Our field robotics group monitors buildings with small flying craft, and hovering uses up a battery in minutes. We want a small quadcopter that can perch on a wall or ceiling, stop its rotors, watch, and fly off again.

1. Quantity: about 10 a year. Aim for under 500 euros each in parts and shop work.
2. Surfaces: outdoor stucco and rough concrete, upright and overhead, with no preparation.
3. Once perched, it must stay there without drawing power for the grip. It lets go on a radio command.
4. The grip must hold a pull of 10 N straight off the surface.
5. Payload: a camera or sensor of 5 g.
6. Mass: at most 150 g ready to fly, with battery and payload. Full thrust must be at least 1.5 times the weight.
7. Size: it must fit a case compartment of 350 x 300 x 100 mm without dismantling.
8. It will meet the wall at up to 1.5 m/s and up to 10 degrees out of square. The rotors must come through this unharmed.
9. On the floor it must take a landing load of 12 N in all.
10. It must run on the packs that we already charge: one lithium-polymer cell, 3.7 V, 900 mAh, 25 C, 10 x 28 x 50 mm, 24 g, with an XT30 plug. Packs are changed by hand.
11. Whatever wears against the wall must be replaceable at our bench with hand tools.

## Design

**What a perch asks for**

At 150 g the craft weighs 1.47 N, so it needs 2.2 N of thrust. I aim for 120 g. At 1.5 m/s that mass carries 0.5 x 0.12 x 1.5² = 135 mJ into the wall. The grip must use part of this energy and survive the rest. It then holds 10 N with the power off. A floor landing puts 3 N on each of four feet.

**Holding on to stucco**

A suction cup of 15 mm at 60 kPa would give 10.6 N, but rough stucco leaks and a pump draws power. Hooks that all pull one way hold on a wall but drop off a ceiling. I use two rows of four steel points, drawn toward each other so that each row is the other's anchor. The points are cropped from no. 10 fish hooks, which are sharp, hard and cheap.

Stucco gives each point a different catch. Each therefore sits in its own printed toe, which slides 3.5 mm against its own spring. The spring rate is about 0.35 N/mm, so a toe pulls 0.45 N at rest and about 1.7 N at full give. A fixed rod over a ramp on each toe takes the pull-off, wedges the toe inward, and lifts the point out as the grip opens.

**Closing the grip with the arrival**

Drawing both rows in takes about 45 mJ without friction: 30 in the toe springs, 13 in the pullback springs and 2 in the truss spring. A 2 g servo at full stall through its whole 120 degrees gives 0.02 N m x 2.1 rad = 42 mJ, which is not enough. The craft brings 135 mJ at 1.5 m/s, so the impact closes the grip and the servo only releases it. With friction I expect the grip to take 71 mJ, so an arrival below about 1.1 m/s may not latch. The rotors must run on until a latch switch has closed and slowing them shows that the points hold, or the craft could fall on someone.

Two 22 mm leaves form a flat truss between the craft and the gripper's base. Over a 10.5 mm stroke they fold from 35 to 5.5 degrees, and tendons draw each row in by 4.2 mm. A plain wedge with the same travel would need 2 x 8.8 N x 0.4 = 7 N at the end, when the springs pull hardest. The truss draws 0.7 mm per millimetre of stroke at the start and only 0.1 mm at the end, so its leverage grows with the load.

A hinged latch snaps under both ends of the apex rod. Its noses are arcs about its own pivot, so load cannot turn it and no power is needed. With friction at 0.3 and 10 N on the latch, release takes about 4 N on the cord. The servo's 2 mm horn gives 0.02/0.002 = 10 N at stall.

**Squaring up and bouncing back**

A foam-tipped tail touches first, and the craft swings up about it. Three hooks on the tail keep it from sliding. Four foam pads, 64 mm out on a springy 0.8 mm ABS plate, then square the gripper to the wall. The gripper tilts on a 4.5 mm ball through a foam ring, with room for 15 degrees.

The craft still bounces. A cord tether would let the gripper flop about in flight. I use a 2 mm carbon rod that slides 15 mm in a 12 mm guide against a spring of 1.3 to 3.3 N. It absorbs 2.3 N x 15 mm = 35 mJ before the stop jerks the points, and it returns the gripper to its seat. The grip leaves 135 - 71 = 64 mJ over, so I still have to work out how much of that bounces back, and lengthen the slide if it is more than 35.

**Rotors that fit the case**

Small coreless brushed motors suit a single cell and need one transistor each. Brushless motors would need four three-phase controllers, so the cost aim favours the brushed ones. An 8.5 x 20 mm motor gives 1.6 mN m at 34,000 rpm. A 14-tooth pinion on a 56-tooth gear turns a 110 mm propeller at 8,500 rpm, for about 0.57 N each and 2.28 N in all.

Driving 65 mm propellers directly with the same power would give 0.57 x (65/110)^(2/3) = 0.40 N each, or 1.6 N in all, short of 2.2 N. Propellers of 130 mm would fill the 300 mm width for only 12% more thrust, with larger and heavier rings.

Each rotor runs on a 2 mm hardened steel shaft in two bronze bushes, beside its motor in a printed mount.

**Guard and frame**

One domed guard joins four rings of 123 mm with hollow webs. The walls are 0.8 to 1 mm thick, and the blade tips clear them by more than 5 mm. A crescent-shaped lip on each lower edge, widest at the outside, stiffens the ring without spokes in the airflow.

The arms are 3 mm square carbon tubes, which also keep the mounts from twisting. A foot load of 3 N acts 50 mm out from the hub's socket: 150 N mm, or 38 MPa in the tube. The hub carries the pack in a cradle with a snap catch. Skids under the cradle stand 2.6 mm above the floor and take a harder landing past the cell.

At the nose a ribbed shelf on the hub takes a payload of up to 16 x 15 x 10 mm. Two cable ties hold it underneath, where it looks away from the wall and clears the pack's leads. Its 5 g x 34 mm = 170 g mm also offset more than half of the tail's 290 g mm.

**Making ten a year**

Moulds cannot be paid back on ten craft. Guard, hub, mounts and gripper are printed in PA12 powder, which allows 0.8 mm walls, hollow webs and snap catches. Running holes are drilled or reamed afterwards. Bushes, ball head and spring seat are turned, pinion and gear are hobbed, and foam and sheet are laser-cut. Motors, servo, propellers, hooks, rods, tubes and plugs are bought.

**Power and leads**

The processor holds each motor to 4.6 A, so the motors' peak is 4 x 4.6 = 18.4 A through a 30 A plug. Motor leads run through two clips on each mount and along the boom to keyed sockets. The servo lead hangs in a loop with slack for the rebound.

**Assembly and repair**

The arms are completed and bonded into the hub. The board goes on between silicone washers, and then the guard is screwed on from below. The finished gripper is joined to its saddle, which drops through the guard's 44 mm hatch and takes four screws from below. The saddle lands on the hub's spigots, so the grip's load bypasses the board. Tail and pack go on last.

The rods over the toes are held with silicone that peels off. Without them, and with the tendons unclamped, both rows lift out together. A worn toe comes off once its spring is unhooked and the rod that carries its row, held in the same way, is pushed out. The same silicone holds the foam that meets the wall, the tail's hook holder and the steel caps on the gripper's four posts. The caps are notched, so the rows lift out past them.

**Check against the brief**

1. Cost: not costed. Parts and shop work must be priced against the 500 euros before release. Printing without tooling, brushed motors and fish-hook points serve it.
2. Surfaces: to be tested on both, upright and overhead.
3. Holding without power: met once the latch has snapped. Telling the craft that it has is missed so far: the latch switch needs a place, and its leads a way to the board. Release: the servo has 10 N for the 4 N that the latch needs, but whether the points then come free of the wall is to be tested.
4. 10 N pull-off: missed at the worst place. I estimate 10 N if the points catch at the start of the draw, 7 N at its middle and 3 N at its end. The toe springs must pull 1.7 N even at rest, and room must be found for longer ones. At 0.35 N/mm they take 8 x 2.3 N x 3.5 mm = 64 mJ, and the whole draw with friction about 125 of the arrival's 135 mJ, so a stronger servo must finish closing the grip.
5. Payload: met. The hub's shelf carries the 5 g, and point 6 counts them in.
6. Mass: 120 g is the design figure, 125 g with payload. A tally of the pieces comes nearer 133 g, or 138 g with payload and its ties. Both are under 150 g, but the four changes named below must fit into the 12 g left, and it must be weighed. Thrust: not shown yet. The calculated figure gives 2.28/1.47 = 1.55 at 150 g, too close to 1.5 to rely on, so the thrust must be measured on a loaded pack.
7. Size: met, 301 x 255 x 89 mm.
8. Out of square: to be tested. The ball gives 15 degrees, but the perched craft also leans 11 degrees on its tail. With 10 degrees sideways that makes √(10² + 11²) = 14.9, which only just fits. Arrival at 1.5 m/s: missed so far. A push of 11 to 19 N may bend a ring onto the blades. The lips must be thickened until the rings stand the arrival; blow and added mass have to be worked out, with 0.5 x 0.138 x 1.5² = 155 mJ for the craft as tallied. I also expect up to 70 N on the truss's stop, where the foam gives little. With cheeks of 1 mm a slot corner in the gripper's base would see 43 MPa, close to what PA12 bears. The cheeks and the crests over them are therefore 2 mm thick. That gives 1.7 times the section modulus, for about 43/1.7 = 25 MPa, and the yoke's ends are as wide.
9. Landing: to be tested. I expect a foot to rise 2.7 mm at 3 N, which just brings the skids down.
10. Pack: met. Its 28 x 50 mm fit the cradle's 28.8 x 51 mm, the catch lets go by hand from 3 N, and the board has an XT30 socket. The motors' 18.4 A stays below its 0.9 x 25 = 22.5 A.
11. Wear parts: met. Epoxy would make the tail's hooks and foam tip and the foam pads and strips permanent, so the foam and the tail's hook holder go on with the peelable silicone. The four posts that meet the wall are one with the gripper's base, so each wears a 0.3 mm steel cap, held likewise. If a cap is scraped off, its post stands only 0.3 mm short until a new one is on.

One more point is open: only the foam and an elastic stay keep the gripper from turning about its rod. Whether they hold it within 15 degrees in flight and on arrival has to be worked out; if not, the yoke needs a stop.

Four changes are not in the model that follows yet: the latch switch, the stronger toe springs, the stronger servo and the stiffer rings. They must be in before it is released.

design.py (build123d, millimetres) builds the pieces and their assembly, and ends with product, the parts list, where each made piece names the folder of its shop programs. Its other words: bodies: what moves as one, the first standing still; joins: how the copies of a body hold; joints: a tree, each at 0 in the pose drawn; after: joints that move first; holds_by: the pair that keeps a setting, or hand, or load; stops: copies that meet at the end of a range; loops: pins that close a linkage; couples: gears, screws, belts and cables; followers: pushed along until they touch; springs: their two ends; cables: drawn only; order: each copy with the way it comes from, and how far; show: about six seconds of the product at work; along: threaded on before the wire is fixed; carries: the load of its use; yearly: how many are made in a year; spec: the ratings, loads, sizes and flows of such a product; turn: leaves its place by turning; drives: what moves each axis; tools: tool points with their payload; balances: it walks, flies, swims or balances. Part 1 of 2:

FILE: design.py
"""Wall- and ceiling-perching quadcopter: four geared rotors in a domed guard, an opposed-spine gripper on top, a spined tail at -X."""
from math import acos, asin, cos, degrees, pi, radians, sin, sqrt, tan

from build123d import *


WALL = 0.8  # thinnest printed wall
PLAY = 0.3  # of a guide, pilot or bonded socket that is left as printed
BOND = 0.1  # play of a bonded hole that is drilled
LEAD_IN = 0.3

# Rotor layout
ROTOR_PITCH = 130
ROTOR_R = ROTOR_PITCH / sqrt(2)
ARMS = (225, 135, 315, 45)  # near tail, far tail, near nose, far nose
BLADE_ANGLES = (49, 12, 0, -20)

# Guard
DUCT_D = 121.2
DUCT_SHIFT = 0.1  # toward the middle: the wall is thickest where it takes knocks
DUCT_LIP = (3.6, 1)  # width at the outside, thickness: it runs round each duct's lower edge, so that 11 to 19 N push a rim onto the blades
RING_D = 123
WAISTS = (118, 96)  # from the middle to the hollow of the webs, along X and along Y
GUARD_Z = 31
CROWN_Z = 54
DOME_R = 900  # the ducts' rims lie on it
WEB_Z = 53
WEB_DOME_R = 420
HATCH_D = 44  # the saddle rises through it
GUARD_POST_R = 28
GUARD_POST_D = 5
GUARD_FOOT_Z = 21.5
GUARD_PILOT = (3.4, 1.2)  # under each post
DAMPER = (2, 15, 33)
DAMPER_TURNS = (25, -25, 25, 25)  # round its duct from the arm's line; the far tail strip mirrors the near one, so that both meet the wall
DAMPER_SEAT = RING_D / 2 + 0.2

# Hub, booms and battery
HUB_Z = 16
HUB_T = 1
HUB_W = 39
HUB_BEAM = (9, 5.2, 1.2, 1)  # I section from arm to arm: width, height, flange, web
BOOM = 3
BOOM_BORE = 2
BOOM_L = 44
BOOM_Z = 19.5
SOCKET = BOOM + PLAY + 2 * WALL
SOCKET_L = 10
BOOM_END = 16  # inboard of the rotor's axis
BOOM_START = ROTOR_R - BOOM_END - BOOM_L
BATTERY = (28, 50, 10)  # a 102848 pouch with its protection board
BATTERY_END_PLAY = 1
BATTERY_Z = 5
BATTERY_PAD = (12, 30, 1.5)
CRADLE_W = BATTERY[0] + 0.8
STRAP_Y = 15
STRAP_W = 5
KEEL = (7, 2)  # its catch lets go from 3 N
SKID = (1.6, 2.4)  # under the straps' walls: they stand lower than the keel, and lead a hard landing past the cell
BARB = 0.8
SHELF = (26, 16, 20, 12)  # start, length, width, neck: the payload hangs under it, clear of the battery's leads
TIE_SLOT = (3, 1.4)

# Screws for plastics
SCREW_D = 2
SCREW_L = 12
SCREW_HEAD = 1.9 * SCREW_D
SCREW_CLEAR = 2.4  # ISO 273 medium
SCREW_PILOT = 1.6
CLAMP_SCREW = (1.4, 3)  # a cord is pulled to length under its head
CLAMP_PILOT = 1.1
CLAMP_BOSS = 2.9

# Flight board on the 20 x 20 M2 pattern
BOARD = 40
BOARD_T = 0.8
BOARD_CORNER = 5
STACK = 20
STACK_Z = 22
STACK_SCREW_Z = 19.5
SPIGOT_D = SCREW_CLEAR + 2 * WALL
SPIGOT_PILOT = 1  # it goes on into the saddle's foot
SPIGOT_SOCKET = SPIGOT_D + 2 * PLAY  # all four go in at once, with both patterns as printed
BOARD_HOLE = SPIGOT_D + 0.4
WASHER_D = 6.4
WASHER_T = 1
WASHER_SQUEEZED = 0.85
BOARD_Z = STACK_Z + WASHER_SQUEEZED
BOARD_TOP = BOARD_Z + BOARD_T
SADDLE_Z = BOARD_TOP + WASHER_SQUEEZED
MOTOR_SOCKET_AT = (15.5, 10.5)
BATTERY_SOCKET_Y = -16
SERVO_SOCKET_Y = 15.5
# Connectors: width, height, reach behind and before the pins, poles, pitch, hole in the board, plug's grip
MOTOR_PLUG = (6, 3.6, 1.5, 6.7, 2, 2, 1.1, 3)
BATTERY_PLUG = (10.2, 5.2, 2, 9, 2, 5, 1.8, 6)
SERVO_PLUG = (5.5, 3.5, 1.05, 4.45, 3, 1.25, 0.5, 2)  # Molex PicoBlade
PLUG_GRIP = 0.04  # the plugs' friction ribs

# Rotor drive
MODULE = 0.3
PINION_TEETH = 14
GEAR_TEETH = 56
SHIFT = 0.3
BACKLASH = 0.04
GEAR_CENTRES = MODULE * (PINION_TEETH + GEAR_TEETH) / 2
GEAR_Z = 12.2
GEAR_W = 2
GEAR_HUB = (4.5, 2.8)
GEAR_HOLES = (5, 4.9, 3)  # count, radius, drill
PINION_W = 3
PINION_BORE = 0.95  # the knurl on the motor's shaft cuts into it
MOTOR_D = 8.5
MOTOR_L = 20
MOTOR_SHAFT = 1
MOTOR_SHAFT_OUT = 5
MOUNT_Z = 15.6
MOTOR_Z = MOUNT_Z + WALL
SLEEVE_BORE = MOTOR_D + 0.05
SLEEVE_H = 15
SLEEVE_RELIEF = (9, 2.2)  # over the motor's shoulder: the reamer runs out in it
TOWER_D = 5.2
TOWER_H = 19.4
BUSH_BORE = 2
BUSH_SEAT = 3
BUSH_D = BUSH_SEAT - 0.04
BUSH_L = 3
BUSH_FLANGE = (4.5, 0.5)
JOURNAL_D = BUSH_BORE - 0.04
GEAR_SEAT_D = 2.2  # knurled
GEAR_BORE = 2.1
SHAFT_L = 30
SHAFT_FLAT = (0.3, 5.5)  # depth, length: it clocks the propeller to the cross hole
END_PLAY = 0.5  # under the propeller; with 0.1 over the gear it covers the tower's 0.3 and both glue lines, and the pinion is 1 wider than the gear
LEAD_CLIP = (3.8, 2.1, 2, 0.7)  # outside, bore, length, mouth
LEAD_CLIP_Z = BOOM_Z + (SOCKET + LEAD_CLIP[1]) / 2 + 0.05
MOTOR_LEAD_D = 0.8
LEAD_BEND = 3 * MOTOR_LEAD_D
LEAD_OUT = 3  # from the motor's axis, where the leads leave its cap

# Propeller: a moulded spare, 110 mm, for a 2 mm shaft with a flat
PROP_Z = MOUNT_Z + TOWER_H + BUSH_FLANGE[1] + END_PLAY
PROP_HUB = (6, 8.5)
PROP_SCREW = (1, 5)  # it crosses hub and shaft
PROP_SCREW_PILOT = 0.8
PROP_SCREW_Z = 2.5
PROP_SCREW_SEAT = 2.6
TRAILING_EDGE = 0.25
CAMBER = 0.05
AEROFOIL = ((0, 0), (0.25, 0.5), (0.5, 0.87), (0.72, 1), (0.92, 0.72))  # from the trailing edge: share of the chord, of the thickness
# radius, chord, angle, thickness, sweep, height of the trailing edge: the root stands 2 clear of the motor's leads
BLADE = ((1.8, 4, 20, 1.8, 0, 5.8), (8, 8, 24, 1.5, 0, 5.6), (16, 14.5, 24, 1.2, 0, 5.4), (25, 18, 21, 1, 0, 4.7),
         (35, 17.5, 16, 0.85, 0, 4.2), (45, 14, 13, 0.7, -0.5, 3.9), (52, 9, 11, 0.6, -1, 3.8), (55, 4, 10, 0.5, -1.5, 3.8))

# Foot
FOOT_W = 22
FOOT_BAR = 1.4
FOOT_T = 2.2
FOOT_ARCH = 10
FOOT_PEG = 4
FOOT_BARB = (0.5, 1.4)  # reach, height

# Tail
TAIL_Z = 28.5
TAIL_W = 2.5  # square tube, which clocks the spines
TAIL_BORE = 1.5
TAIL_ROOT = -62
TAIL_L = 93
TAIL_SLEEVE = TAIL_W + PLAY + 2 * WALL
TAIL_LUGS = ((-ROTOR_PITCH / 2, 9), (3 - WAISTS[0], 6))  # place, length
SHOE_X = TAIL_ROOT - TAIL_L - 1
SHOE = (1, 16, 12)
SHOE_SOCKET = 6
TIP = (18, 20, 15)
# The points lead the foam from 57 degrees of pitch on, before a pad lands at 63.
# Latched, the craft leans on them at 11 degrees, with the foam 8 off the wall and the tail's damper strips bent by 4.
TAIL_SPINES = (-5, 0, 5)
TAIL_SPINE_LEAN = 35
TAIL_SPINE_ROOT = (2.5, 13.5)
PRONG = (1.8, 2.2)
PRONG_RIB = 3  # across the sleeve: the prongs rise from it

# Fish hook no. 10, with the usual half turn: the tail's keep a stub of shank, the gripper's only their straight point
HOOK_WIRE = 0.5
HOOK_SHANK = 4
HOOK_GAP = 6
HOOK_POINT = 6
HOOK_TAPER = 2.5
HOOK_TIP_R = 0.015
SPINE_DEPTH = 2.6

# Gripper mount
SADDLE_TOP = 56
SADDLE_T = 2
REBOUND = 15
REBOUND_ROD_D = 2
REBOUND_ROD_L = 33
REBOUND_GUIDE = REBOUND_ROD_D + 0.1
GUIDE_TUBE_D = 4.6  # it hangs inside the rebound spring
SEAT = (6.5, 1, GUIDE_TUBE_D, 3)  # flange, its thickness, sleeve, height
SEAT_Z = 26
GUIDE_Z = SEAT_Z + SEAT[3] + REBOUND
ROD_SOCKET = REBOUND_ROD_D + 0.05
BALL_D = 4.5
BALL_NECK = 2
BALL_BARREL = (3.2, 4.2)
BALL_TAPER = 1
BALL_Z = 64
BALL_DROP = 3  # below the apex
ALIGN = 15
FOAM_JOINT = (13, 4.5, 6)  # outside, bore, free height; firm foam, which the rebound spring squeezes by 0.4

# Truss. Each rod goes dry through its running fits; glue comes afterwards, in a well or on a collar
ROD_D = 1
APEX_ROD_L = 32  # spring wire: the ball head strikes its middle when the truss bottoms
SLIDE_ROD_L = 28
COLLAR = (2.7, 0.8)  # keeps the truss spring on a slide rod, and the apex rod in the yoke
ROD_SNUG = ROD_D + 0.05
ROD_FREE = ROD_D + 0.25
SLOT_W = ROD_D + 0.4
OVERRUN = 0.6  # of the slots: the yoke ends the stroke
APEX_Z = BALL_Z + BALL_DROP
LEAF_L = 22
LEAF_ANGLE = 35
LEAF_HALF = 9.7
LEAF_T = 1
LEAF_ROOT = 4.1
LEAF_WINDOWS = (((6.5, 0.5), (19, 0.5), (6.5, 7.5)), ((19, 2.3), (19, 8.2), (8.5, 8.2)), ((6.5, -1.5), (6.5, -8.2), (17, -8.2)))
KNUCKLE_D = 2.9
KNUCKLE_SPLIT = 6.6
GLUE_WELL = (1.5, 3)  # diameter, place along the slide rod
TRUSS = 10.5
RISE = LEAF_L * sin(radians(LEAF_ANGLE))
SPREAD = LEAF_L * cos(radians(LEAF_ANGLE))
FOOT_TRAVEL = sqrt(LEAF_L**2 - (RISE - TRUSS) ** 2) - SPREAD
LEAF_SWING = LEAF_ANGLE - degrees(asin((RISE - TRUSS) / LEAF_L))
BASE_Z = APEX_Z + RISE  # the line of the slide rods
YOKE_D = 6.4
YOKE_DEPTH = 5.4
TONGUE = (3.7, 1.6, 4)  # width, above and below the apex
CHEEK_Y = 10
CHEEK_T = 2  # the yoke's blow of up to 70 N ends on the cheeks
CHEEK_DEPTH = 16
CHEEK_RAIL = 1.8
DECK_Z = 1.9
DECK_TOP = DECK_Z + WALL
DECK = (52, 26.6)
DECK_GAP = 14.4
CREST = (34, 10, 5, 2)  # length at the deck and at the top, height, thickness: over each cheek, it leads the yoke's blow to the posts
TIE = (1.8, 2)  # from cheek to cheek, at each end
TRUSS_SPRING_Y = -13.6

# Spine suspension
# Each tendon is clamped to one leaf and tied to the opposite carriage, so nothing slides on it and the whole draw reaches the toes.
# A keeper rod over the toes' ramps takes the pull-off, and wedges them inward with it; as the truss opens, it lifts the spines out.
# At a load angle of 30 degrees eight spines hold 10 N if they catch at the start of the draw, 7 N at its middle and 3 N at its very end.
TENDON_Y = 1.6
TENDON_D = 0.2
TENDON_Z = (ROD_D + TENDON_D) / 2
TENDON_HOLE = 0.6
TENDON_GAP = 1.2
TENDON_LUG = (2.4, 1.6)
TENDON_CLAMP = (16.5, -TENDON_Y - (CLAMP_SCREW[0] + TENDON_D) / 2, -3)  # on the leaf
CLAMPED = 0.15  # a cord under its screw
DRAW = FOOT_TRAVEL + TENDON_Z * radians(LEAF_SWING)
CARRIAGE_X = 9.5
TOE_ROD_H = 4.3
# From the toe rod
CARRIAGE_ENDS = (-3, 8)
CARRIAGE_WALL = 1.2
CARRIAGE_FLOOR = (-1, 3, -3, -1.8)  # from, to, underside, top
ANCHOR_H = 2.8  # the limiter springs' rod; being nearer the wall than the toe rod, it also presses each spine on with 0.09 N
GUIDE_H = 2.2
GUIDE_Y = 8
GUIDE_EAR = (1.3, 2.9)
KEEPER = (9.8, GUIDE_H + ROD_D + 0.1)  # it also shuts the guide rods in their seats
POST = (4, 3.7, 5)  # length, width, top with its cap: the four posts meet the wall, 0.9 before the carriages
POST_CAP = 0.3  # thin enough to leave a full wall over the keeper rod
POST_X = CARRIAGE_X + CARRIAGE_ENDS[1] + POST[0] / 2
GUIDE_ROD_L = 2 * (CARRIAGE_X + KEEPER[0] + 1)
TOES = 4
TOE_PITCH = 2.7
TOE_W = 2.4
TOE_H = SLOT_W + 2 * WALL
TOE_GIVE = 3.5
TOE_SWING = (-5, 9)
TOE_FIN = (6, 8.4, 4, 0.9)  # from, to, top, thickness
TOE_EYE = (7.2, 0.8)  # place, drill
TOE_RAMP = 27
TOE_VALLEY = 15.2
TOE_HEAD = 1.15  # round the spine
SPINE_TIP = (14.6, 4.4)  # 0.6 below the posts until the draw has begun, 1.7 above them at its end
SPINE_RAKE = 45
POCKET = TOES * TOE_PITCH + 0.4
TOE_ROD_L = POCKET + 2 * CARRIAGE_WALL
KEEPER_ROD_L = 2 * GUIDE_Y + POST[1]

# Coil springs: wire, outside, active coils, free length, fitted length, ends
REBOUND_SPRING = (0.4, 6.2, 10, 37, SADDLE_TOP - SADDLE_T - SEAT_Z - SEAT[1], "closed")  # 1.3 to 3.3 N
LIMITER_HOOKS = (-ROD_D / 2, TOE_EYE[0] - TOE_EYE[1] / 2)  # they bear behind the rod, and on the near wall of the fin's eye
LIMITER_SPRING = (0.25, 2.3, 13, 6, LIMITER_HOOKS[1] - LIMITER_HOOKS[0], "hooks")  # lengths inside the hooks; it stays taut through the toe's whole swing
PULLBACK_SPRING = (0.18, 2.4, 16, 22, 2 * (CARRIAGE_X + CARRIAGE_ENDS[0]), "closed")  # 0.55 to 1.05 N: the pair drives the toes home under the keeper rods
TRUSS_SPRING = (0.2, 2.4, 95, 26, 2 * SPREAD - ROD_D, "hooks")

# Latch and release
LATCH_AT = (4.8, -11.6)
LATCH_Y = CHEEK_Y + CHEEK_T + 1 + PLAY
LATCH_T = 1.4
LATCH_R = 9.7  # it passes 0.4 under the apex rod
LATCH_SECTOR = (56, 126)
LATCH_SWING = 20
LATCH_OVERRUN = 5
LATCH_BRIDGE = (6.5, 10, 3)  # radius, angle, diameter: it joins the two arms, and stops them in the cheeks' notches
LATCH_PIN = (1.5, 2, 2, 3.2, 0.5)  # knurled spigot, its length, journal, head, its height
LATCH_PIN_HOLE = LATCH_PIN[0] - 0.05
LATCH_BORE = LATCH_PIN[2] + 0.15
MAGNET = (3, 1)
MAGNET_HOLE = MAGNET[0] + PLAY
MAGNET_R = 6
MAGNET_ANGLES = (83, 90)  # on the arm, on the base: unlike poles face, and the offset draws the arm home
CORD_CLAMP = (8.2, 105)
CORD_Y = LATCH_Y + LATCH_T + 1.8
RELEASE = 100  # the latch lets go at half of it
SERVO = (16, 8, 14)
HORN_REACH = 3
SERVO_AT = (20, CORD_Y + HORN_REACH, DECK_Z - SERVO[1] / 2)
SERVO_OFFSET = 4
HORN_R = 2

# Outriggers
OUTRIGGER_R = 64
OUTRIGGER_ANGLES = (0, 99, 180, 261)
OUTRIGGER_WAIST = 35
OUTRIGGER_T = 0.8
OUTRIGGER_TIP = 7.5
OUTRIGGER_WINDOWS = ((33, 12), (21, 17))  # root and half width, in the arms along X and in those across
TOE_WINDOW = (60.5, POCKET + 1)
PAD = (14, 6)
PAD_BORE = 5  # the stay's knot lies in it, below the pad's face
STAY_D = 1.5  # rubber cord: the rebound stretches it by 13% (0.25 N) with the truss latched, and by 42% (0.65 N) with it open
STAY_HOLE = 1.8

UP = (Align.CENTER, Align.CENTER, Align.MIN)
DOWN = (Align.CENTER, Align.CENTER, Align.MAX)
CUT = Mode.SUBTRACT


def polar(r, angle, about=(0, 0)):
    return about[0] + r * cos(radians(angle)), about[1] + r * sin(radians(angle))


def side(y):
    """A sketch plane with X to the right and Z up, at y; its normal is -Y."""
    return Plane.XZ.offset(-y)


def turned(profile):
    """A solid of revolution about Z from (radius, z) corners."""
    with BuildPart() as part:
        with BuildSketch(Plane.XZ):
            Polygon(*profile, align=None)
        revolve(axis=Axis.Z)
    return part.part


def square_socket(tube, depth):
    """The room for a square tube, from its floor on z = 0 to a flared mouth."""
    with BuildPart() as room:
        Box(tube + PLAY, tube + PLAY, depth, align=UP)
        with BuildSketch(Plane.XY.offset(depth)):
            Rectangle(tube + PLAY + 2 * LEAD_IN, tube + PLAY + 2 * LEAD_IN)
        extrude(amount=-LEAD_IN, taper=45)
    return room.part


def square_tube(width, bore, length):
    with BuildPart() as tube:
        Box(width, width, length, align=UP)
        chamfer(tube.edges().filter_by(Axis.Z, reverse=True), 0.2)
        Hole(bore / 2)
    return tube.part


# ---------------------------------------------------------------- airframe

def guard_outline(inset):
    """Four rings joined by hollow arcs."""
    half, ring = ROTOR_PITCH / 2, RING_D / 2
    hollows = [(half**2 + (waist - half) ** 2 - ring**2) / (2 * (ring - waist + half)) for waist in WAISTS]
    meets = [degrees(asin(half / (hollow + ring))) for hollow in hollows]
    with BuildSketch() as outline:
        with BuildLine():
            for k, turn in enumerate(range(0, 360, 90)):
                centre, meet, onward = polar(ROTOR_R, turn + 45), meets[k % 2], meets[1 - k % 2]
                start = polar(ring - inset, turn - meet, centre)
                ThreePointArc(polar(ring - inset, turn + meet, polar(ROTOR_R, turn - 45)), polar(WAISTS[k % 2] - inset, turn), start)
                ThreePointArc(start, polar(ring - inset, turn + 45, centre), polar(ring - inset, turn + 90 + onward, centre))
        make_face()
    return outline.sketch


def under_dome(sketch, crown_z, radius):
    """The sketch raised from the guard's underside to a dome."""
    reach, crown = ROTOR_R + RING_D, crown_z - GUARD_Z
    with BuildPart() as part:
        extrude(sketch, amount=crown + 1, dir=(0, 0, 1))
        with BuildSketch(Plane.XZ):
            with BuildLine():
                rim = (reach, crown - radius + sqrt(radius**2 - reach**2))
                TangentArc((0, crown), rim, tangent=(1, 0))
                Polyline(rim, (reach, rim[1] - crown), (0, rim[1] - crown), (0, crown))
            make_face()
        revolve(axis=Axis.Z, mode=Mode.INTERSECT)
    return part.part


def make_guard():
    rotors = GridLocations(ROTOR_PITCH, ROTOR_PITCH, 2, 2).locations
    with BuildSketch() as rings:
        with Locations(rotors):
            Circle(RING_D / 2)
        with PolarLocations(ROTOR_R - DUCT_SHIFT, 4, 45):
            Circle(DUCT_D / 2, mode=CUT)
    with BuildSketch() as webs:
        add(guard_outline(0.1))
        with Locations(rotors):
            Circle(RING_D / 2 - 0.05, mode=CUT)
    with BuildSketch() as hollow:  # the webs are open underneath
        add(guard_outline(0.1 + WALL))
        with Locations(rotors):
            Circle(RING_D / 2 - 0.1, mode=CUT)
    with BuildSketch() as lips:  # crescents, widest where the ring stands free
        with Locations(rotors):
            Circle(RING_D / 2)
        with PolarLocations(ROTOR_R - DUCT_SHIFT - DUCT_LIP[0] / 2 - 0.2, 4, 45):
            Circle(DUCT_D / 2 - DUCT_LIP[0] / 2 + 0.2, mode=CUT)
    foot, tail = GUARD_FOOT_Z - GUARD_Z, TAIL_Z - GUARD_Z
    with BuildPart() as guard:
        add(under_dome(webs.sketch, WEB_Z, WEB_DOME_R))
        add(under_dome(hollow.sketch, WEB_Z - WALL, WEB_DOME_R), mode=CUT)
        add(under_dome(rings.sketch, CROWN_Z, DOME_R))
        extrude(lips.sketch, amount=DUCT_LIP[1], dir=(0, 0, 1))
        Cylinder(HATCH_D / 2, CROWN_Z, align=UP, mode=CUT)
        with Locations((0, 0, foot)), PolarLocations(GUARD_POST_R, 4, 45):  # posts that stand on the hub
            Cylinder(GUARD_POST_D / 2, 2 - foot, align=UP)
            with Locations((1.9, 0, -foot)):
                Box(2.4, 2.4, 10, align=UP)
            Cone(GUARD_PILOT[0] / 2 - LEAD_IN / 2, GUARD_PILOT[0] / 2, GUARD_PILOT[1], align=DOWN)
            with Locations((0, 0, -GUARD_PILOT[1])):
                Cylinder(SCREW_PILOT / 2, SCREW_L + 1 - GUARD_FOOT_Z + HUB_Z + GUARD_PILOT[1], align=UP, mode=CUT)
        for arm, turn in zip(ARMS, DAMPER_TURNS):  # flats for the damper strips
            with Locations(Pos(*polar(ROTOR_R, arm)) * Rot(Z=arm + turn) * Pos(DAMPER_SEAT, 0)):
                Box(1, DAMPER[1], 9, align=(Align.MAX, Align.CENTER, Align.MIN))
        for x, length in TAIL_LUGS:  # lugs for the tail rod
            with BuildSketch(Plane.YZ.offset(x)):
                half = [(TAIL_SLEEVE / 2, tail - TAIL_SLEEVE / 2), (TAIL_SLEEVE / 2, tail), (4, 0), (4, 2)]
                Polygon(*half, *[(-y, z) for y, z in half[::-1]], align=None)
            extrude(amount=length / 2, both=True)
        for x, length in TAIL_LUGS:  # the rod bottoms in the inner lug
            with Locations(Pos(TAIL_ROOT, 0, tail) * Rot(Y=-90)):
                add(square_socket(TAIL_W, TAIL_ROOT - x + length / 2), mode=CUT)
        with Locations((-OUTRIGGER_R, 0, 10)):
            Cylinder(STAY_HOLE / 2, CROWN_Z, align=UP, mode=CUT)
    return guard.part


def make_damper_strip():
    with BuildPart() as strip:
        with BuildSketch():
            RectangleRounded(DAMPER[2], DAMPER[1], 1)
        extrude(amount=DAMPER[0])
    return strip.part


def make_hub():
    width, floor = CRADLE_W + 2 * WALL, BATTERY_Z - HUB_Z
    boom, end = BOOM_Z - HUB_Z, (BATTERY[1] + BATTERY_END_PLAY) / 2
    beam, height, flange, web = HUB_BEAM
    with BuildSketch() as cross:
        for turn in (45, -45):
            half = [(-BOOM_START - 4, SOCKET / 2), (-GUARD_POST_R, beam / 2 - 1), (-STACK / sqrt(2), beam / 2), (0, beam / 2 - 1),
                    (STACK / sqrt(2), beam / 2), (GUARD_POST_R, beam / 2 - 1), (BOOM_START + 4, SOCKET / 2)]
            Polygon(*[(x, -y) for x, y in half], *half[::-1], align=None, rotation=turn)
    with BuildPart() as hub:
        with BuildSketch():  # floor
            Rectangle(width, HUB_W)
            Rectangle(width - 5, HUB_W - 5, mode=CUT)
            Rectangle(BATTERY_PAD[0], HUB_W)
            Rectangle(SHELF[0] + 1, SHELF[3], align=(Align.MIN, Align.CENTER))  # payload shelf
            with Locations((SHELF[0] + SHELF[1] / 2, 0)):
                Rectangle(*SHELF[1:3])
                with GridLocations(SHELF[1] - 5, SHELF[2] - 3.4, 2, 2):
                    Rectangle(*TIE_SLOT, mode=CUT)
        extrude(amount=HUB_T)
        for z in (0, height - flange):  # beams from arm to arm
            extrude(Pos(0, 0, z) * cross.sketch, amount=flange, dir=(0, 0, 1))
        with PolarLocations(0, 2, 45, 180):
            Box(2 * BOOM_START, web, height, align=UP)
        Box(SHELF[0], web, 4, align=(Align.MIN, Align.CENTER, Align.MIN))  # the shelf's rib
        with PolarLocations(BOOM_START + SOCKET_L, 4, 45):  # boom sockets
            Box(SOCKET_L + 2, SOCKET, boom + SOCKET / 2, align=(Align.MAX, Align.CENTER, Align.MIN))
            with Locations(Pos(-SOCKET_L, 0, boom) * Rot(Y=90)):
                add(square_socket(BOOM, SOCKET_L), mode=CUT)
        with PolarLocations(GUARD_POST_R, 4, 45):  # seats of the guard's posts
            Cylinder(GUARD_POST_D / 2 + 0.3, GUARD_FOOT_Z - HUB_Z, align=UP)
            with Locations((0, 0, GUARD_FOOT_Z - HUB_Z)):
                Cylinder(GUARD_POST_D / 2 + PLAY, 1, align=UP, mode=CUT)
                CounterBoreHole(SCREW_CLEAR / 2, (GUARD_PILOT[0] + PLAY) / 2, GUARD_PILOT[1] + 0.2, GUARD_FOOT_Z - HUB_Z)
        with GridLocations(STACK, STACK, 2, 2):  # board posts
            Cylinder(WASHER_D / 2, STACK_Z - HUB_Z, align=UP)
            Cylinder(SPIGOT_D / 2, SADDLE_Z + SPIGOT_PILOT - HUB_Z, align=UP)
        chamfer(hub.edges().group_by(Axis.Z)[-1], LEAD_IN)
        with GridLocations(STACK, STACK, 2, 2):
            Cylinder(SCREW_CLEAR / 2, SADDLE_Z + SPIGOT_PILOT - HUB_Z, align=UP, mode=CUT)
            Cylinder(SCREW_HEAD / 2 + PLAY, STACK_SCREW_Z - HUB_Z, align=UP, mode=CUT)
        for y in (STRAP_Y, -STRAP_Y):  # battery cradle
            with BuildSketch(side(y)):
                with Locations((0, (floor - WALL + HUB_T) / 2)):
                    Rectangle(width, HUB_T - floor + WALL)
                with Locations((0, (floor + HUB_T) / 2)):
                    Rectangle(CRADLE_W, HUB_T - floor, mode=CUT)
                with Locations((0, floor - SKID[1] / 2)), GridLocations(width - SKID[0], 0, 2, 1):
                    Rectangle(*SKID)
            extrude(amount=STRAP_W / 2, both=True)
        with Locations((0, STRAP_Y, floor)):  # the catch springs from this strap
            Box(width, STRAP_W, KEEL[1], align=DOWN)
        with BuildSketch(Plane.YZ):  # keel: a stop at the near end, a sprung catch at the far one
            Polygon((end + 3, floor - KEEL[1]), (end + 3, floor), (end + 0.6, floor + BARB), (end, floor + BARB), (end, floor), (-end, floor), (-end, floor + 5),
                    (-end - 1.4, floor + 5), (-end - 1.4, floor - KEEL[1]), align=None)
        extrude(amount=KEEL[0] / 2, both=True)
    return hub.part


def make_boom():
    return square_tube(BOOM, BOOM_BORE, BOOM_L)


def make_motor_mount():
    """The rotor's axis is Z; the boom leaves toward -X."""
    pocket, (clip, clip_bore, clip_l, mouth) = (FOOT_T + 0.2, FOOT_BAR + FOOT_BARB[0] + 0.2), LEAD_CLIP
    boom, ear = BOOM_Z - MOUNT_Z, (FOOT_W - pocket[1]) / 2
    with BuildPart() as mount:
        Cylinder(TOWER_D / 2, TOWER_H, align=UP)
        with Locations((-GEAR_CENTRES, 0)):
            Cylinder(SLEEVE_BORE / 2 + 0.9, SLEEVE_H, align=UP)
            Cylinder(SLEEVE_RELIEF[0] / 2 + 0.9, SLEEVE_RELIEF[1] + 2 * WALL, align=UP)
            with Locations((-LEAD_OUT - 2 * LEAD_BEND, 0, SLEEVE_H - clip_l)):  # a second clip holds the leads down, clear of the blades
                Cylinder(clip / 2, clip_l, align=UP)
                Box(clip, clip, clip_l, align=(Align.MIN, Align.CENTER, Align.MIN))
                Cylinder(clip_bore / 2, clip_l, align=UP, mode=CUT)
                Box(clip, mouth, clip_l, align=(Align.MAX, Align.CENTER, Align.MIN), mode=CUT)
        with Locations((-GEAR_CENTRES / 2, 0)):
            Box(GEAR_CENTRES, 1.2, SLEEVE_H, align=UP)
        with BuildSketch(Plane.YZ):  # ears for the foot
            Polygon((-ear, 0), (ear, 0), (ear, FOOT_PEG), (0, FOOT_PEG + 2), (-ear, FOOT_PEG), align=None)
        extrude(amount=0.5, both=True)
        with GridLocations(0, 2 * ear, 1, 2):
            Box(pocket[0] + 2 * WALL, pocket[1] + 2 * WALL, FOOT_PEG + WALL, align=UP)
            Box(*pocket, FOOT_PEG, align=UP, mode=CUT)
        with Locations((0, 0, FOOT_PEG)), GridLocations(0, FOOT_W + WALL, 1, 2):  # windows for its barbs
            Box(pocket[0], WALL, FOOT_BARB[1] + 0.2, align=DOWN, mode=CUT)
        with Locations((-BOOM_END - SOCKET_L, 0, boom)):
            Box(SOCKET_L + 2, SOCKET, SOCKET, align=(Align.MIN, Align.CENTER, Align.CENTER))
            with Locations(Pos(0, 0, LEAD_CLIP_Z - BOOM_Z) * Rot(Y=90)):  # the motor's leads are pressed in through the clip's mouth
                Cylinder(clip / 2, clip_l, align=UP)
                Box(clip / 2, clip, clip_l, align=(Align.MIN, Align.CENTER, Align.MIN))
                Cylinder(clip_bore / 2, clip_l, align=UP, mode=CUT)
                Box(clip, mouth, clip_l, align=(Align.MAX, Align.CENTER, Align.MIN), mode=CUT)
        with Locations(Pos(-BOOM_END, 0, boom) * Rot(Y=-90)):
            add(square_socket(BOOM, SOCKET_L), mode=CUT)
        Cylinder(BUSH_SEAT / 2, TOWER_H, align=UP, mode=CUT)
        with Locations((-GEAR_CENTRES, 0)):
            Cylinder(3, WALL, align=UP, mode=CUT)  # the pinion passes
            with Locations((0, 0, WALL)):
                Cylinder(SLEEVE_BORE / 2, SLEEVE_H, align=UP, mode=CUT)
                Cylinder(SLEEVE_RELIEF[0] / 2, SLEEVE_RELIEF[1], align=UP, mode=CUT)
        mouths = [e for e in mount.edges().filter_by(GeomType.CIRCLE) if abs(e.radius - BUSH_SEAT / 2) < 0.01 or abs(e.radius - SLEEVE_BORE / 2) < 0.01 and e.center().Z > SLEEVE_H - 1]
        chamfer(mouths, LEAD_IN)
        with Locations((-GEAR_CENTRES, 0, 5)):  # slits cool the can, and take the silicone that bonds it
            Box(2.5, 2 * MOTOR_D, SLEEVE_H, align=UP, mode=CUT)
    return mount.part


def make_foot():
    """A stirrup round the gear, with a stem down its middle; pinched, it comes off the mount."""
    top, (reach, height) = MOUNT_Z + FOOT_PEG, FOOT_BARB
    with BuildPart() as foot:
        with BuildSketch(Plane.YZ):
            for inset, mode in ((0, Mode.ADD), (FOOT_BAR, CUT)):
                with BuildLine():
                    half = FOOT_W / 2 - inset
                    Polyline((-half, FOOT_W / 2), (-half, top), (half, top), (half, FOOT_W / 2))
                    ThreePointArc((half, FOOT_W / 2), (0, inset), (-half, FOOT_W / 2))
                make_face(mode=mode)
            with Locations((0, FOOT_ARCH)):
                Rectangle(FOOT_W - FOOT_BAR, 1)
                Rectangle(FOOT_BAR, FOOT_ARCH - FOOT_BAR / 2, align=(Align.CENTER, Align.MAX))
            for hand in (1, -1):
                barb = ((0, -height), (reach, -height), (reach, 0.3 - height), (0, 0))
                Polygon(*[(hand * (FOOT_W / 2 + y), top + z) for y, z in barb][::hand], align=None)
        extrude(amount=FOOT_T / 2, both=True)
    return foot.part


# ---------------------------------------------------------------- rotor drive

def tip_diameter(teeth, shift):
    return MODULE * (teeth + 2 + 2 * shift)


def spur_outline(teeth, shift):
    """Involute teeth of 20 degrees, the first on +X."""
    pressure, pitch = radians(20), MODULE * teeth / 2
    base, tip = pitch * cos(pressure), tip_diameter(teeth, shift) / 2
    root = tip - 2.25 * MODULE
    thick = MODULE * (pi / 2 + 2 * shift * tan(pressure)) - BACKLASH

    def half(r):
        roll = acos(min(base / r, 1))
        return degrees(thick / (2 * pitch) + tan(pressure) - pressure - tan(roll) + roll)

    flank = (root, (root + tip) / 2, tip)
    with BuildSketch() as outline:
        with BuildLine():
            for k in range(teeth):
                at, step = 360 * k / teeth, 360 / teeth
                rising, falling = ([polar(r, at + way * half(r)) for r in flank] for way in (-1, 1))
                ThreePointArc(*rising)
                ThreePointArc(rising[-1], polar(tip, at), falling[-1])
                ThreePointArc(*falling)
                ThreePointArc(falling[0], polar(root, at + step / 2), polar(root, at + step - half(root)))
        make_face()
    return outline.sketch


def make_gear():
    with BuildPart() as gear:
        extrude(spur_outline(GEAR_TEETH, -SHIFT), amount=GEAR_W, dir=(0, 0, 1))
        Cylinder(GEAR_HUB[0] / 2, GEAR_HUB[1], align=UP)
        Hole(GEAR_BORE / 2)
        with PolarLocations(GEAR_HOLES[1], GEAR_HOLES[0]):
            Hole(GEAR_HOLES[2] / 2)
    return gear.part


def make_pinion():
    with BuildPart() as pinion:
        extrude(spur_outline(PINION_TEETH, SHIFT), amount=PINION_W, dir=(0, 0, 1))
        Hole(PINION_BORE / 2)
    return pinion.part


SHAFT_PROFILE = ((GEAR_SEAT_D / 2 - 0.1, 0), (GEAR_SEAT_D / 2, LEAD_IN), (GEAR_SEAT_D / 2, GEAR_HUB[1] - LEAD_IN), (JOURNAL_D / 2, GEAR_HUB[1]),
                 (JOURNAL_D / 2, SHAFT_L - LEAD_IN), (JOURNAL_D / 2 - 0.1, SHAFT_L))
SHAFT_HOLE_Z = PROP_Z + PROP_SCREW_Z - GEAR_Z
SHAFT_HOLE = PROP_SCREW[0] + 0.1


def make_rotor_shaft():
    """The gear is pressed on flush with its lower end, as the pinion is on the motor's shaft."""
    with BuildPart() as shaft:
        add(turned([(0, 0), *SHAFT_PROFILE, (0, SHAFT_L)]))
        with Locations((0, SHAFT_FLAT[0] - JOURNAL_D / 2, SHAFT_L)):
            Box(JOURNAL_D, JOURNAL_D, SHAFT_FLAT[1], align=(Align.CENTER, Align.MAX, Align.MAX), mode=CUT)
        with Locations(Plane.XZ), Locations((0, SHAFT_HOLE_Z)):
            Hole(SHAFT_HOLE / 2)
    return shaft.part


BUSH_PROFILE = ((BUSH_D / 2 - 0.15, BUSH_L), (BUSH_D / 2, BUSH_L - LEAD_IN), (BUSH_D / 2, 0), (BUSH_FLANGE[0] / 2, 0), (BUSH_FLANGE[0] / 2, -BUSH_FLANGE[1]))


def make_bush():
    return turned([(BUSH_BORE / 2, BUSH_L), *BUSH_PROFILE, (BUSH_BORE / 2, -BUSH_FLANGE[1])])


def propeller(hand):
    """Two cambered, twisted blades; hand 1 lifts when it turns anticlockwise seen from above. The shaft's end bottoms in the hub."""
    depth = GEAR_Z + SHAFT_L - PROP_Z
    with BuildPart() as blade:
        for r, chord, angle, thick, sweep, height in BLADE:
            tail = (sweep - chord / 2 * cos(radians(angle)), height)

            def skin(share, off):
                y, z = polar(4 * CAMBER * chord * share * (1 - share) + off, angle + 90, polar(share * chord, angle, tail))
                return hand * y, z

            back, face = ([skin(share, way * (TRAILING_EDGE + full * (thick - TRAILING_EDGE)) / 2) for share, full in AEROFOIL] for way in (1, -1))
            with BuildSketch(Plane.YZ.offset(r)):
                with BuildLine():
                    Spline(*back)
                    Spline(back[-1], skin(1, 0), face[-1])
                    Spline(*face[::-1])
                    Line(face[0], back[0])
                make_face()
        loft()
    with BuildPart() as prop:
        Cylinder(PROP_HUB[0] / 2, PROP_HUB[1], align=UP)
        fillet(prop.edges().sort_by(Axis.Z)[-1], 0.5)
        with PolarLocations(0, 2):
            add(blade.part)
        Cylinder(BUSH_BORE / 2, depth, align=UP, mode=CUT)
        Cone(BUSH_BORE / 2 + LEAD_IN, BUSH_BORE / 2, LEAD_IN, align=UP, mode=CUT)
        with Locations((0, SHAFT_FLAT[0] - BUSH_BORE / 2, depth)):
            Box(BUSH_BORE, 1, SHAFT_FLAT[1] - 0.5, align=(Align.CENTER, Align.MAX, Align.MAX))
        with Locations(side(-PROP_SCREW_SEAT)), Locations((0, PROP_SCREW_Z)):
            Hole(PROP_SCREW_PILOT / 2)
            Cylinder(PROP_SCREW[0] + 0.2, 1, align=UP, mode=CUT)
    return prop.part


def make_propeller_ccw():
    return propeller(1)


def make_propeller_cw():
    return propeller(-1)


def make_motor_can():
    """The front face lies on z = 0 and the can runs toward -Z."""
    with BuildPart() as can:
        Cylinder(MOTOR_D / 2, MOTOR_L, align=DOWN)
        fillet(can.edges().group_by(Axis.Z)[-1], 0.4)
        Cylinder(1.5, 0.5, align=UP)
        with Locations((0, 0, -MOTOR_L)):
            Cylinder(MOTOR_D / 2 - 0.5, 0.8, mode=CUT)
        with Locations((0, 0, 0.5)):
            Cylinder(MOTOR_SHAFT / 2 + 0.03, MOTOR_L - 1.5, align=DOWN, mode=CUT)
    return can.part


def make_motor_shaft():
    with BuildPart() as shaft:
        with Locations((0, 0, MOTOR_SHAFT_OUT)):
            Cylinder(MOTOR_SHAFT / 2, MOTOR_SHAFT_OUT + MOTOR_L - 3, align=DOWN)
        chamfer(shaft.edges().group_by(Axis.Z)[-1], 0.1)
        with Locations((0, 0, MOTOR_SHAFT_OUT)), PolarLocations(MOTOR_SHAFT / 2, 10):  # straight knurl
            Box(0.15, 0.15, PINION_W + 0.5, rotation=(0, 0, 45), align=DOWN, mode=CUT)
    return shaft.part


# ---------------------------------------------------------------- electrics

# Each socket's place on the board and the way its mouth faces
MOTOR_SOCKETS = [((sx * MOTOR_SOCKET_AT[0], sy * MOTOR_SOCKET_AT[1]), 90 - 90 * sx) for sx in (-1, 1) for sy in (-1, 1)]
BATTERY_SOCKET = ((0, BATTERY_SOCKET_Y), -90)
SERVO_SOCKET = ((0, SERVO_SOCKET_Y), 90)


def make_flight_board():
    with BuildPart() as board:
        with BuildSketch() as outline:
            Rectangle(BOARD, BOARD)
            chamfer(outline.vertices(), BOARD_CORNER)
            with GridLocations(STACK, STACK, 2, 2):
                Circle(BOARD_HOLE / 2, mode=CUT)
            for (at, turn), kind in [*((s, MOTOR_PLUG) for s in MOTOR_SOCKETS), (BATTERY_SOCKET, BATTERY_PLUG), (SERVO_SOCKET, SERVO_PLUG)]:
                poles, pitch, hole = kind[4:7]
                with Locations(Location(at, turn)), GridLocations(0, pitch, 1, poles):
                    Circle(hole / 2, mode=CUT)
        extrude(amount=BOARD_T)
    return board.part


def socket(kind):
    """A side-entry socket on z = 0, its mouth toward +X, with a keyway in its roof."""
    width, height, behind, before, poles, pitch, hole, _ = kind
    with BuildPart() as part:
        with Locations((before, 0)):
            Box(behind + before, width, height, align=(Align.MAX, Align.CENTER, Align.MIN))
            with Locations((0, 0, 0.5)):
                Box(0.8 * before, width - 1, height - 1, align=(Align.MAX, Align.CENTER, Align.MIN), mode=CUT)
                Box(0.6 * before, 1, height, align=(Align.MAX, Align.CENTER, Align.MIN), mode=CUT)
        with GridLocations(0, pitch, 1, poles):
            Cylinder(hole / 2 - 0.05, BOARD_T + 1, align=DOWN)
    return part.part


def plug(kind):
    width, height, _, before, _, _, _, grip = kind
    with BuildPart() as part:
        with Locations((before, 0, 0.5)):
            Box(0.8 * before, width - 1 + PLUG_GRIP, height - 1, align=(Align.MAX, Align.CENTER, Align.MIN))
            Box(0.5 * before, 0.8, height - 0.5, align=(Align.MAX, Align.CENTER, Align.MIN))
        with Locations((before, 0, 0.2)):
            Box(grip, width, height - 0.2, align=(Align.MIN, Align.CENTER, Align.MIN))
    return part.part


def make_motor_socket():
    return socket(MOTOR_PLUG)


def make_motor_plug():
    return plug(MOTOR_PLUG)


def make_battery_socket():
    return socket(BATTERY_PLUG)


def make_battery_plug():
    return plug(BATTERY_PLUG)


def make_servo_socket():
    return socket(SERVO_PLUG)


def make_servo_plug():
    return plug(SERVO_PLUG)


def make_board_washer():
    with BuildPart() as washer:
        Cylinder(WASHER_D / 2, WASHER_T, align=UP)
        Hole(SPIGOT_D / 2)
    return washer.part


def make_battery():
    with BuildPart() as cell:
        Box(*BATTERY, align=UP)
        fillet(cell.edges().filter_by(Axis.Y), 2.5)
        with BuildSketch(side(BATTERY[1] / 2 - 5)):  # seam of the taped protection board
            with Locations((0, BATTERY[2] / 2)):
                Rectangle(BATTERY[0], BATTERY[2])
                RectangleRounded(BATTERY[0] - 0.6, BATTERY[2] - 0.6, 2.2, mode=CUT)
        extrude(amount=0.5, mode=CUT)
    return cell.part


def make_battery_pad():
    with BuildPart() as pad:
        with BuildSketch():
            RectangleRounded(*BATTERY_PAD[:2], 2)
        extrude(amount=BATTERY_PAD[2])
    return pad.part


def tapping_screw(d, length):
    head, point = 0.8 * d, 0.8 * d
    with BuildPart() as screw:
        Cylinder(0.95 * d, head, align=UP)
        fillet(screw.edges().sort_by(Axis.Z)[-1], 0.35 * d)
        Cylinder(d / 2, length - point, align=DOWN)
        with Locations((0, 0, point - length)):
            Cone(0.1 * d, d / 2, point, align=DOWN)
        with Locations((0, 0, head)), PolarLocations(0, 2, angular_range=180):
            Box(d, 0.25 * d, 0.45 * d, align=DOWN, mode=CUT)
    return screw.part


def make_screw():
    return tapping_screw(SCREW_D, SCREW_L)


def make_propeller_screw():
    return tapping_screw(*PROP_SCREW)


def make_clamp_screw():
    return tapping_screw(*CLAMP_SCREW)


# ---------------------------------------------------------------- gripper mount

def make_saddle():
    guide, top, foot = GUIDE_Z - SADDLE_Z, SADDLE_TOP - SADDLE_Z, SCREW_L + 2 - SADDLE_Z + STACK_SCREW_Z
    out, rim = STACK / sqrt(2), FOAM_JOINT[0] / 2
    with BuildPart() as saddle:
        with Locations((0, 0, top)):
            Cylinder(GUIDE_TUBE_D / 2, top - guide, align=DOWN)
            chamfer(saddle.edges().sort_by(Axis.Z)[0], LEAD_IN)
            Cylinder(rim, SADDLE_T, align=DOWN)  # the foam joint lies on it and the rebound spring bears under it
        for turn in ARMS:  # legs
            with BuildSketch(Plane.XZ.rotated((0, 0, turn))):
                Polygon((out - 2.2, foot - 1), (out + 1, foot - 1), (out + 1, foot), (rim - 0.1, top - SADDLE_T), (REBOUND_SPRING[1] / 2 + 0.4, top - SADDLE_T), align=None)
            extrude(amount=0.7, both=True)
        with GridLocations(STACK, STACK, 2, 2):
            Cylinder(WASHER_D / 2, SPIGOT_PILOT + WALL, align=UP)
            Cylinder(2.3, foot, align=UP)
            Cylinder(SPIGOT_SOCKET / 2, SPIGOT_PILOT, align=UP, mode=CUT)
            Cylinder(SCREW_PILOT / 2, foot - 1, align=UP, mode=CUT)
        Hole(REBOUND_GUIDE / 2)
    return saddle.part


def rod(d, length):
    with BuildPart() as part:
        Cylinder(d / 2, length, align=UP)
        chamfer(part.edges().filter_by(GeomType.CIRCLE), d / 10)
    return part.part


def make_rebound_rod():
    return rod(REBOUND_ROD_D, REBOUND_ROD_L)


BALL_SOCKET_DEPTH = SEAT_Z + REBOUND_ROD_L - SADDLE_TOP


def make_ball_head():
    """The barrel's end lies on z = 0 and seats on the saddle."""
    with BuildPart() as head:
        Cylinder(BALL_BARREL[0] / 2, BALL_BARREL[1], align=UP)
        with Locations((0, 0, BALL_BARREL[1])):
            Cone(BALL_BARREL[0] / 2, BALL_NECK / 2, BALL_TAPER, align=UP)
        Cylinder(BALL_NECK / 2, BALL_Z - SADDLE_TOP, align=UP)
        with Locations((0, 0, BALL_Z - SADDLE_TOP)):
            Sphere(BALL_D / 2)
        Cylinder(ROD_SOCKET / 2, BALL_SOCKET_DEPTH, align=UP, mode=CUT)
    return head.part


def flanged_profile(flange, thick, sleeve, height):
    return (sleeve / 2 - 0.2, height), (sleeve / 2, height - 0.2), (sleeve / 2, thick), (flange / 2, thick), (flange / 2, 0)


def make_spring_seat():
    return turned([(ROD_SOCKET / 2, SEAT[3]), *flanged_profile(*SEAT), (ROD_SOCKET / 2, 0)])


def make_foam_joint():
    with BuildPart() as ring:
        Cylinder(FOAM_JOINT[0] / 2, FOAM_JOINT[2], align=UP)
        Hole(FOAM_JOINT[1] / 2)
    return ring.part


def coil(spring):
    wire, outer, _, _, fitted, _ = spring
    with BuildPart() as part:
        Cylinder(outer / 2, fitted, align=UP)
        Hole(outer / 2 - wire)
    return part.part


def make_rebound_spring():
    return coil(REBOUND_SPRING)


def make_limiter_spring():
    return coil(LIMITER_SPRING)


def make_pullback_spring():
    return coil(PULLBACK_SPRING)


def make_truss_spring():
    return coil(TRUSS_SPRING)


# ---------------------------------------------------------------- truss

def make_yoke():
    """The apex rod lies along Y through the origin, and shuts the ball in its cup."""
    width, above, below = TONGUE
    cup, neck = BALL_D / 2 + 0.1, BALL_BARREL[0] / 2 + 0.15
    with BuildPart() as yoke:
        with Locations((0, 0, above)):
            Cylinder(YOKE_D / 2, above + YOKE_DEPTH, align=DOWN)
        with Locations((0, 0, -YOKE_DEPTH)):
            Cylinder(FOAM_JOINT[0] / 2, WALL, align=UP)  # it bears on the foam joint
        with BuildSketch(Plane.YZ):
            half = [(CHEEK_Y + CHEEK_T, above), (CHEEK_Y + CHEEK_T, -below), (CHEEK_Y, -below), (FOAM_JOINT[0] / 2 - 0.5, -YOKE_DEPTH)]
            Polygon(*[(-y, z) for y, z in half], *half[::-1], align=None)
            with Locations((0, -KNUCKLE_D / 2 - 0.5)):
                Rectangle(2 * CHEEK_Y, above + below, align=(Align.CENTER, Align.MIN), mode=CUT)
        extrude(amount=width / 2, both=True)
        with Locations((0, 0, -BALL_DROP)):
            Sphere(cup, mode=CUT)
            Cylinder(cup, BALL_DROP + above, align=UP, mode=CUT)
            Cylinder(neck, YOKE_DEPTH, align=DOWN, mode=CUT)
        with Locations(Plane.XZ):
            Hole(ROD_SNUG / 2)
    return yoke.part


LEAF_KNUCKLES = ((-LEAF_HALF, -KNUCKLE_SPLIT - PLAY / 2), (YOKE_D / 2 + PLAY, KNUCKLE_SPLIT - PLAY / 2))


def make_leaf():
    """Along X from the apex rod to the slide rod; the second leaf is the same, turned half round."""
    with BuildPart() as leaf:
        with BuildSketch():
            Polygon((LEAF_ROOT, -LEAF_HALF), (LEAF_L, -LEAF_HALF), (LEAF_L, LEAF_HALF), (LEAF_ROOT, LEAF_HALF), align=None)
            for y0, y1 in LEAF_KNUCKLES:
                Polygon((0, y0), (LEAF_ROOT, y0), (LEAF_ROOT, y1), (0, y1), align=None)
            for corners in LEAF_WINDOWS:
                Polygon(*corners, align=None, mode=CUT)
        extrude(amount=LEAF_T / 2, both=True)
        for y0, y1 in LEAF_KNUCKLES:
            with Locations(side(y1)):
                Cylinder(KNUCKLE_D / 2, y1 - y0, align=UP)
        with Locations(Plane.XZ):
            Hole(ROD_FREE / 2)
            with Locations((LEAF_L, 0)):
                Cylinder(KNUCKLE_D / 2, 2 * LEAF_HALF)
                Hole(ROD_SNUG / 2)
        with Locations((LEAF_L, -TENDON_Y)):  # the tendon goes round the bare rod in this gap
            Box(KNUCKLE_D + 1, TENDON_GAP, KNUCKLE_D + 1, mode=CUT)
        with Locations((LEAF_L, GLUE_WELL[1])):
            Cylinder(GLUE_WELL[0] / 2, KNUCKLE_D, align=UP, mode=CUT)
        with Locations(TENDON_CLAMP):
            Cylinder(CLAMP_BOSS / 2, -TENDON_CLAMP[2], align=UP)
            Hole(CLAMP_PILOT / 2)
    return leaf.part


def make_apex_rod():
    return rod(ROD_D, APEX_ROD_L)


def make_guide_rod():
    return rod(ROD_D, GUIDE_ROD_L)


def make_slide_rod():
    return rod(ROD_D, SLIDE_ROD_L)


def make_rod_collar():
    with BuildPart() as collar:
        Cylinder(COLLAR[0] / 2, COLLAR[1], align=UP)
        Hole(ROD_SNUG / 2)
    return collar.part

def make_gripper_base():
    """The slide rods' line is z = 0; the cheeks hang toward the apex."""
    half, outside, pad = DECK[0] / 2, CHEEK_Y + CHEEK_T, LATCH_Y - PLAY
    servo_x, post_x = SERVO_AT[0] - SERVO_OFFSET, POST_X
    reach, angle, bar = LATCH_BRIDGE
    home, away = (polar(reach, angle - turn, LATCH_AT) for turn in (0, LATCH_SWING + LATCH_OVERRUN))
    notch = away[0] - bar / 2 - PLAY, home[0] + bar / 2
    magnet = polar(MAGNET_R, MAGNET_ANGLES[1], LATCH_AT)
    with BuildPart() as base:
        with BuildSketch(Plane.XY.offset(DECK_Z)):
            Rectangle(*DECK)
            with Locations((servo_x, SERVO_AT[1] + 1.5)):  # wing for the servo
                RectangleRounded(SERVO[0] + 2.4, SERVO[2] + 5, 1)
            Rectangle(DECK[0], DECK_GAP, mode=CUT)
        extrude(amount=WALL)
        with Locations((servo_x, SERVO_AT[1] + 7, DECK_Z)), GridLocations(SERVO[0] + 1 + PLAY, 0, 2, 1):
            Box(1, 5, 2, align=DOWN)
        with Locations((0, 0, DECK_TOP)), GridLocations(0, DECK_GAP + 2, 1, 2):  # the carriages' inner stops
            Box(2 * (CARRIAGE_X + CARRIAGE_ENDS[0] - DRAW), 2, 2, align=UP)
        with Locations((0, 0, DECK_Z)), GridLocations(2 * post_x, 2 * GUIDE_Y, 2, 2):  # posts: the outer stops, and the feet on the wall
            Box(*POST[:2], TOE_ROD_H + POST[2] - POST_CAP - DECK_Z, align=UP)
        with Locations((0, 0, TOE_ROD_H + GUIDE_H - ROD_D / 2)), GridLocations(0, 2 * GUIDE_Y, 1, 2):  # open seats of the guide rods
            Box(GUIDE_ROD_L + PLAY, ROD_D + PLAY, POST[2], align=UP, mode=CUT)
        with Locations(Plane.XZ), Locations((0, TOE_ROD_H + KEEPER[1])), GridLocations(2 * (CARRIAGE_X + KEEPER[0]), 0, 2, 1):
            Hole(ROD_SNUG / 2)
        with Locations((0, 0, -CHEEK_RAIL)), GridLocations(DECK[0] - TIE[0], 0, 2, 1):
            Box(TIE[0], 2 * CHEEK_Y, TIE[1], align=UP)
        for y in (-CHEEK_Y, outside):
            with BuildSketch(side(y)):
                rail = [(half, DECK_Z), (half, -CHEEK_RAIL), (SPREAD - 1, -CHEEK_RAIL)]
                latch_side = [(notch[1], home[1] + bar / 2), (notch[0], home[1] + bar / 2), (notch[0], away[1] - bar / 2), (notch[1], away[1] - bar / 2), (notch[1], -CHEEK_DEPTH)]
                Polygon(*[(-x, z) for x, z in rail], (-7, 2 - CHEEK_DEPTH), (-5, -CHEEK_DEPTH), *(rail + latch_side)[::-1], align=None)
                with Locations((0, TRUSS - RISE + TONGUE[1])):
                    Rectangle(TONGUE[0] + PLAY, CHEEK_DEPTH, align=(Align.CENTER, Align.MAX), mode=CUT)
                with GridLocations(2 * SPREAD + FOOT_TRAVEL + OVERRUN, 0, 2, 1):
                    SlotOverall(FOOT_TRAVEL + OVERRUN + ROD_D, SLOT_W, mode=CUT)
                Polygon((-14.5, 0), (-3.8, -13), (-3.8, 0), align=None, mode=CUT)
                if y < 0:
                    Polygon((4.5, 0), (4.5, -8), (14.5, 0), align=None, mode=CUT)
            extrude(amount=CHEEK_T)
        with BuildSketch(side(-CHEEK_Y), side(CHEEK_Y + CREST[3])):  # crests
            slope = [(CREST[0] / 2, DECK_TOP), (CREST[1] / 2, DECK_TOP + CREST[2])]
            Polygon(*slope, *[(-x, z) for x, z in slope[::-1]], align=None)
        extrude(amount=CREST[3])
        with BuildSketch(side(outside)):  # pads of the latch
            SlotCenterPoint(((LATCH_AT[0] + magnet[0]) / 2, (LATCH_AT[1] + magnet[1]) / 2), magnet, 5)
            with Locations(magnet):
                Circle(MAGNET_HOLE / 2, mode=CUT)
        extrude(amount=outside - pad)
        with Locations(side(-outside)), Locations(LATCH_AT):
            Cylinder(2.5, pad - outside, align=UP)
            Hole(LATCH_PIN_HOLE / 2)
    return base.part


def make_post_cap():
    """It wears on the wall in the post's stead; the guide rod lifts out through its notch."""
    with BuildPart() as cap:
        with BuildSketch():
            Rectangle(*POST[:2])
            with Locations(((GUIDE_ROD_L + PLAY) / 2 - POST_X, 0)):
                Rectangle(POST[0], ROD_D + PLAY, align=(Align.MAX, Align.CENTER), mode=CUT)
        extrude(amount=POST_CAP)
    return cap.part


def make_latch_arm():
    """A bail about Z, with an arm under each end of the apex rod. The noses are arcs about the pivot, so the load can't turn it; their flanks are the lead-in."""
    low, high = LATCH_SECTOR
    bridge, bar = polar(*LATCH_BRIDGE[:2]), LATCH_BRIDGE[2]
    with BuildPart() as arm:
        with BuildSketch(Plane.XY.offset(LATCH_Y), Plane.XY.offset(-LATCH_Y - LATCH_T)):
            with BuildLine():
                ThreePointArc(polar(LATCH_R, low), polar(LATCH_R, 90), polar(LATCH_R, high))
                Polyline(polar(LATCH_R, high), polar(2, 205), polar(2.5, -60), polar(bar / 2, -45, bridge), polar(bar / 2, 20, bridge), polar(LATCH_R, low))
            make_face()
            Circle(2.7)
            with Locations(bridge):
                Circle(bar / 2 + 0.2)
            Circle(LATCH_BORE / 2, mode=CUT)
            with Locations(polar(MAGNET_R, MAGNET_ANGLES[0])):
                Circle(MAGNET_HOLE / 2, mode=CUT)
        extrude(amount=LATCH_T, dir=(0, 0, 1))
        with Locations(bridge):
            Cylinder(bar / 2, 2 * LATCH_Y)
        with Locations((*polar(*CORD_CLAMP), -CORD_Y)):
            Cylinder(CLAMP_BOSS / 2, CORD_Y - LATCH_Y, align=UP)
            Cylinder(CLAMP_PILOT / 2, CORD_Y - LATCH_Y, align=UP, mode=CUT)
    return arm.part


LATCH_PIN_SHOULDER = LATCH_PIN[4] + LATCH_T + 2 * PLAY
LATCH_PIN_PROFILE = ((LATCH_PIN[0] / 2 - 0.15, LATCH_PIN_SHOULDER + LATCH_PIN[1]), (LATCH_PIN[0] / 2, LATCH_PIN_SHOULDER + LATCH_PIN[1] - LEAD_IN), (LATCH_PIN[0] / 2, LATCH_PIN_SHOULDER),
                     (LATCH_PIN[2] / 2, LATCH_PIN_SHOULDER), (LATCH_PIN[2] / 2, LATCH_PIN[4]), (LATCH_PIN[3] / 2, LATCH_PIN[4]), (LATCH_PIN[3] / 2, 0))


def make_latch_pin():
    return turned([(0, LATCH_PIN_PROFILE[0][1]), *LATCH_PIN_PROFILE, (0, 0)])


def make_magnet():
    with BuildPart() as magnet:
        Cylinder(MAGNET[0] / 2, MAGNET[1], align=UP)
        chamfer(magnet.edges().filter_by(GeomType.CIRCLE), 0.15)
    return magnet.part


def make_servo_case():
    """The output's axis is Z; the case lies below z = 0."""
    with BuildPart() as case:
        with Locations((-SERVO_OFFSET, 0)):
            Box(*SERVO, align=DOWN)
            fillet(case.edges().filter_by(Axis.Z), 0.5)
            with BuildSketch(Plane.XY.offset(-3)):
                with Locations((-SERVO_OFFSET, 0)):
                    SlotOverall(SERVO[0] + 6, 4)
                    with GridLocations(SERVO[0] + 3.2, 0, 2, 1):
                        Circle(0.7, mode=CUT)
            extrude(amount=1)
        Cylinder(3.5, 1.5, align=UP)
        with Locations((-4.5, 0)):
            Cylinder(2, 1.5, align=UP)
        with Locations((0, 0, 1.5)):
            Hole(1.55, 3)
    return case.part


def make_servo_horn():
    with BuildPart() as horn:
        with Locations((0, 0, -1.5)):
            Cylinder(1.5, HORN_REACH + 1.5, align=UP)
        with BuildSketch(Plane.XY.offset(HORN_REACH - 1.2)):
            Circle(2.1)
            SlotCenterPoint((0, -HORN_R / 2), (0, -HORN_R), 2.4)
            with Locations((0, -HORN_R)):
                Circle(TENDON_HOLE / 2, mode=CUT)
        extrude(amount=1)
    return horn.part
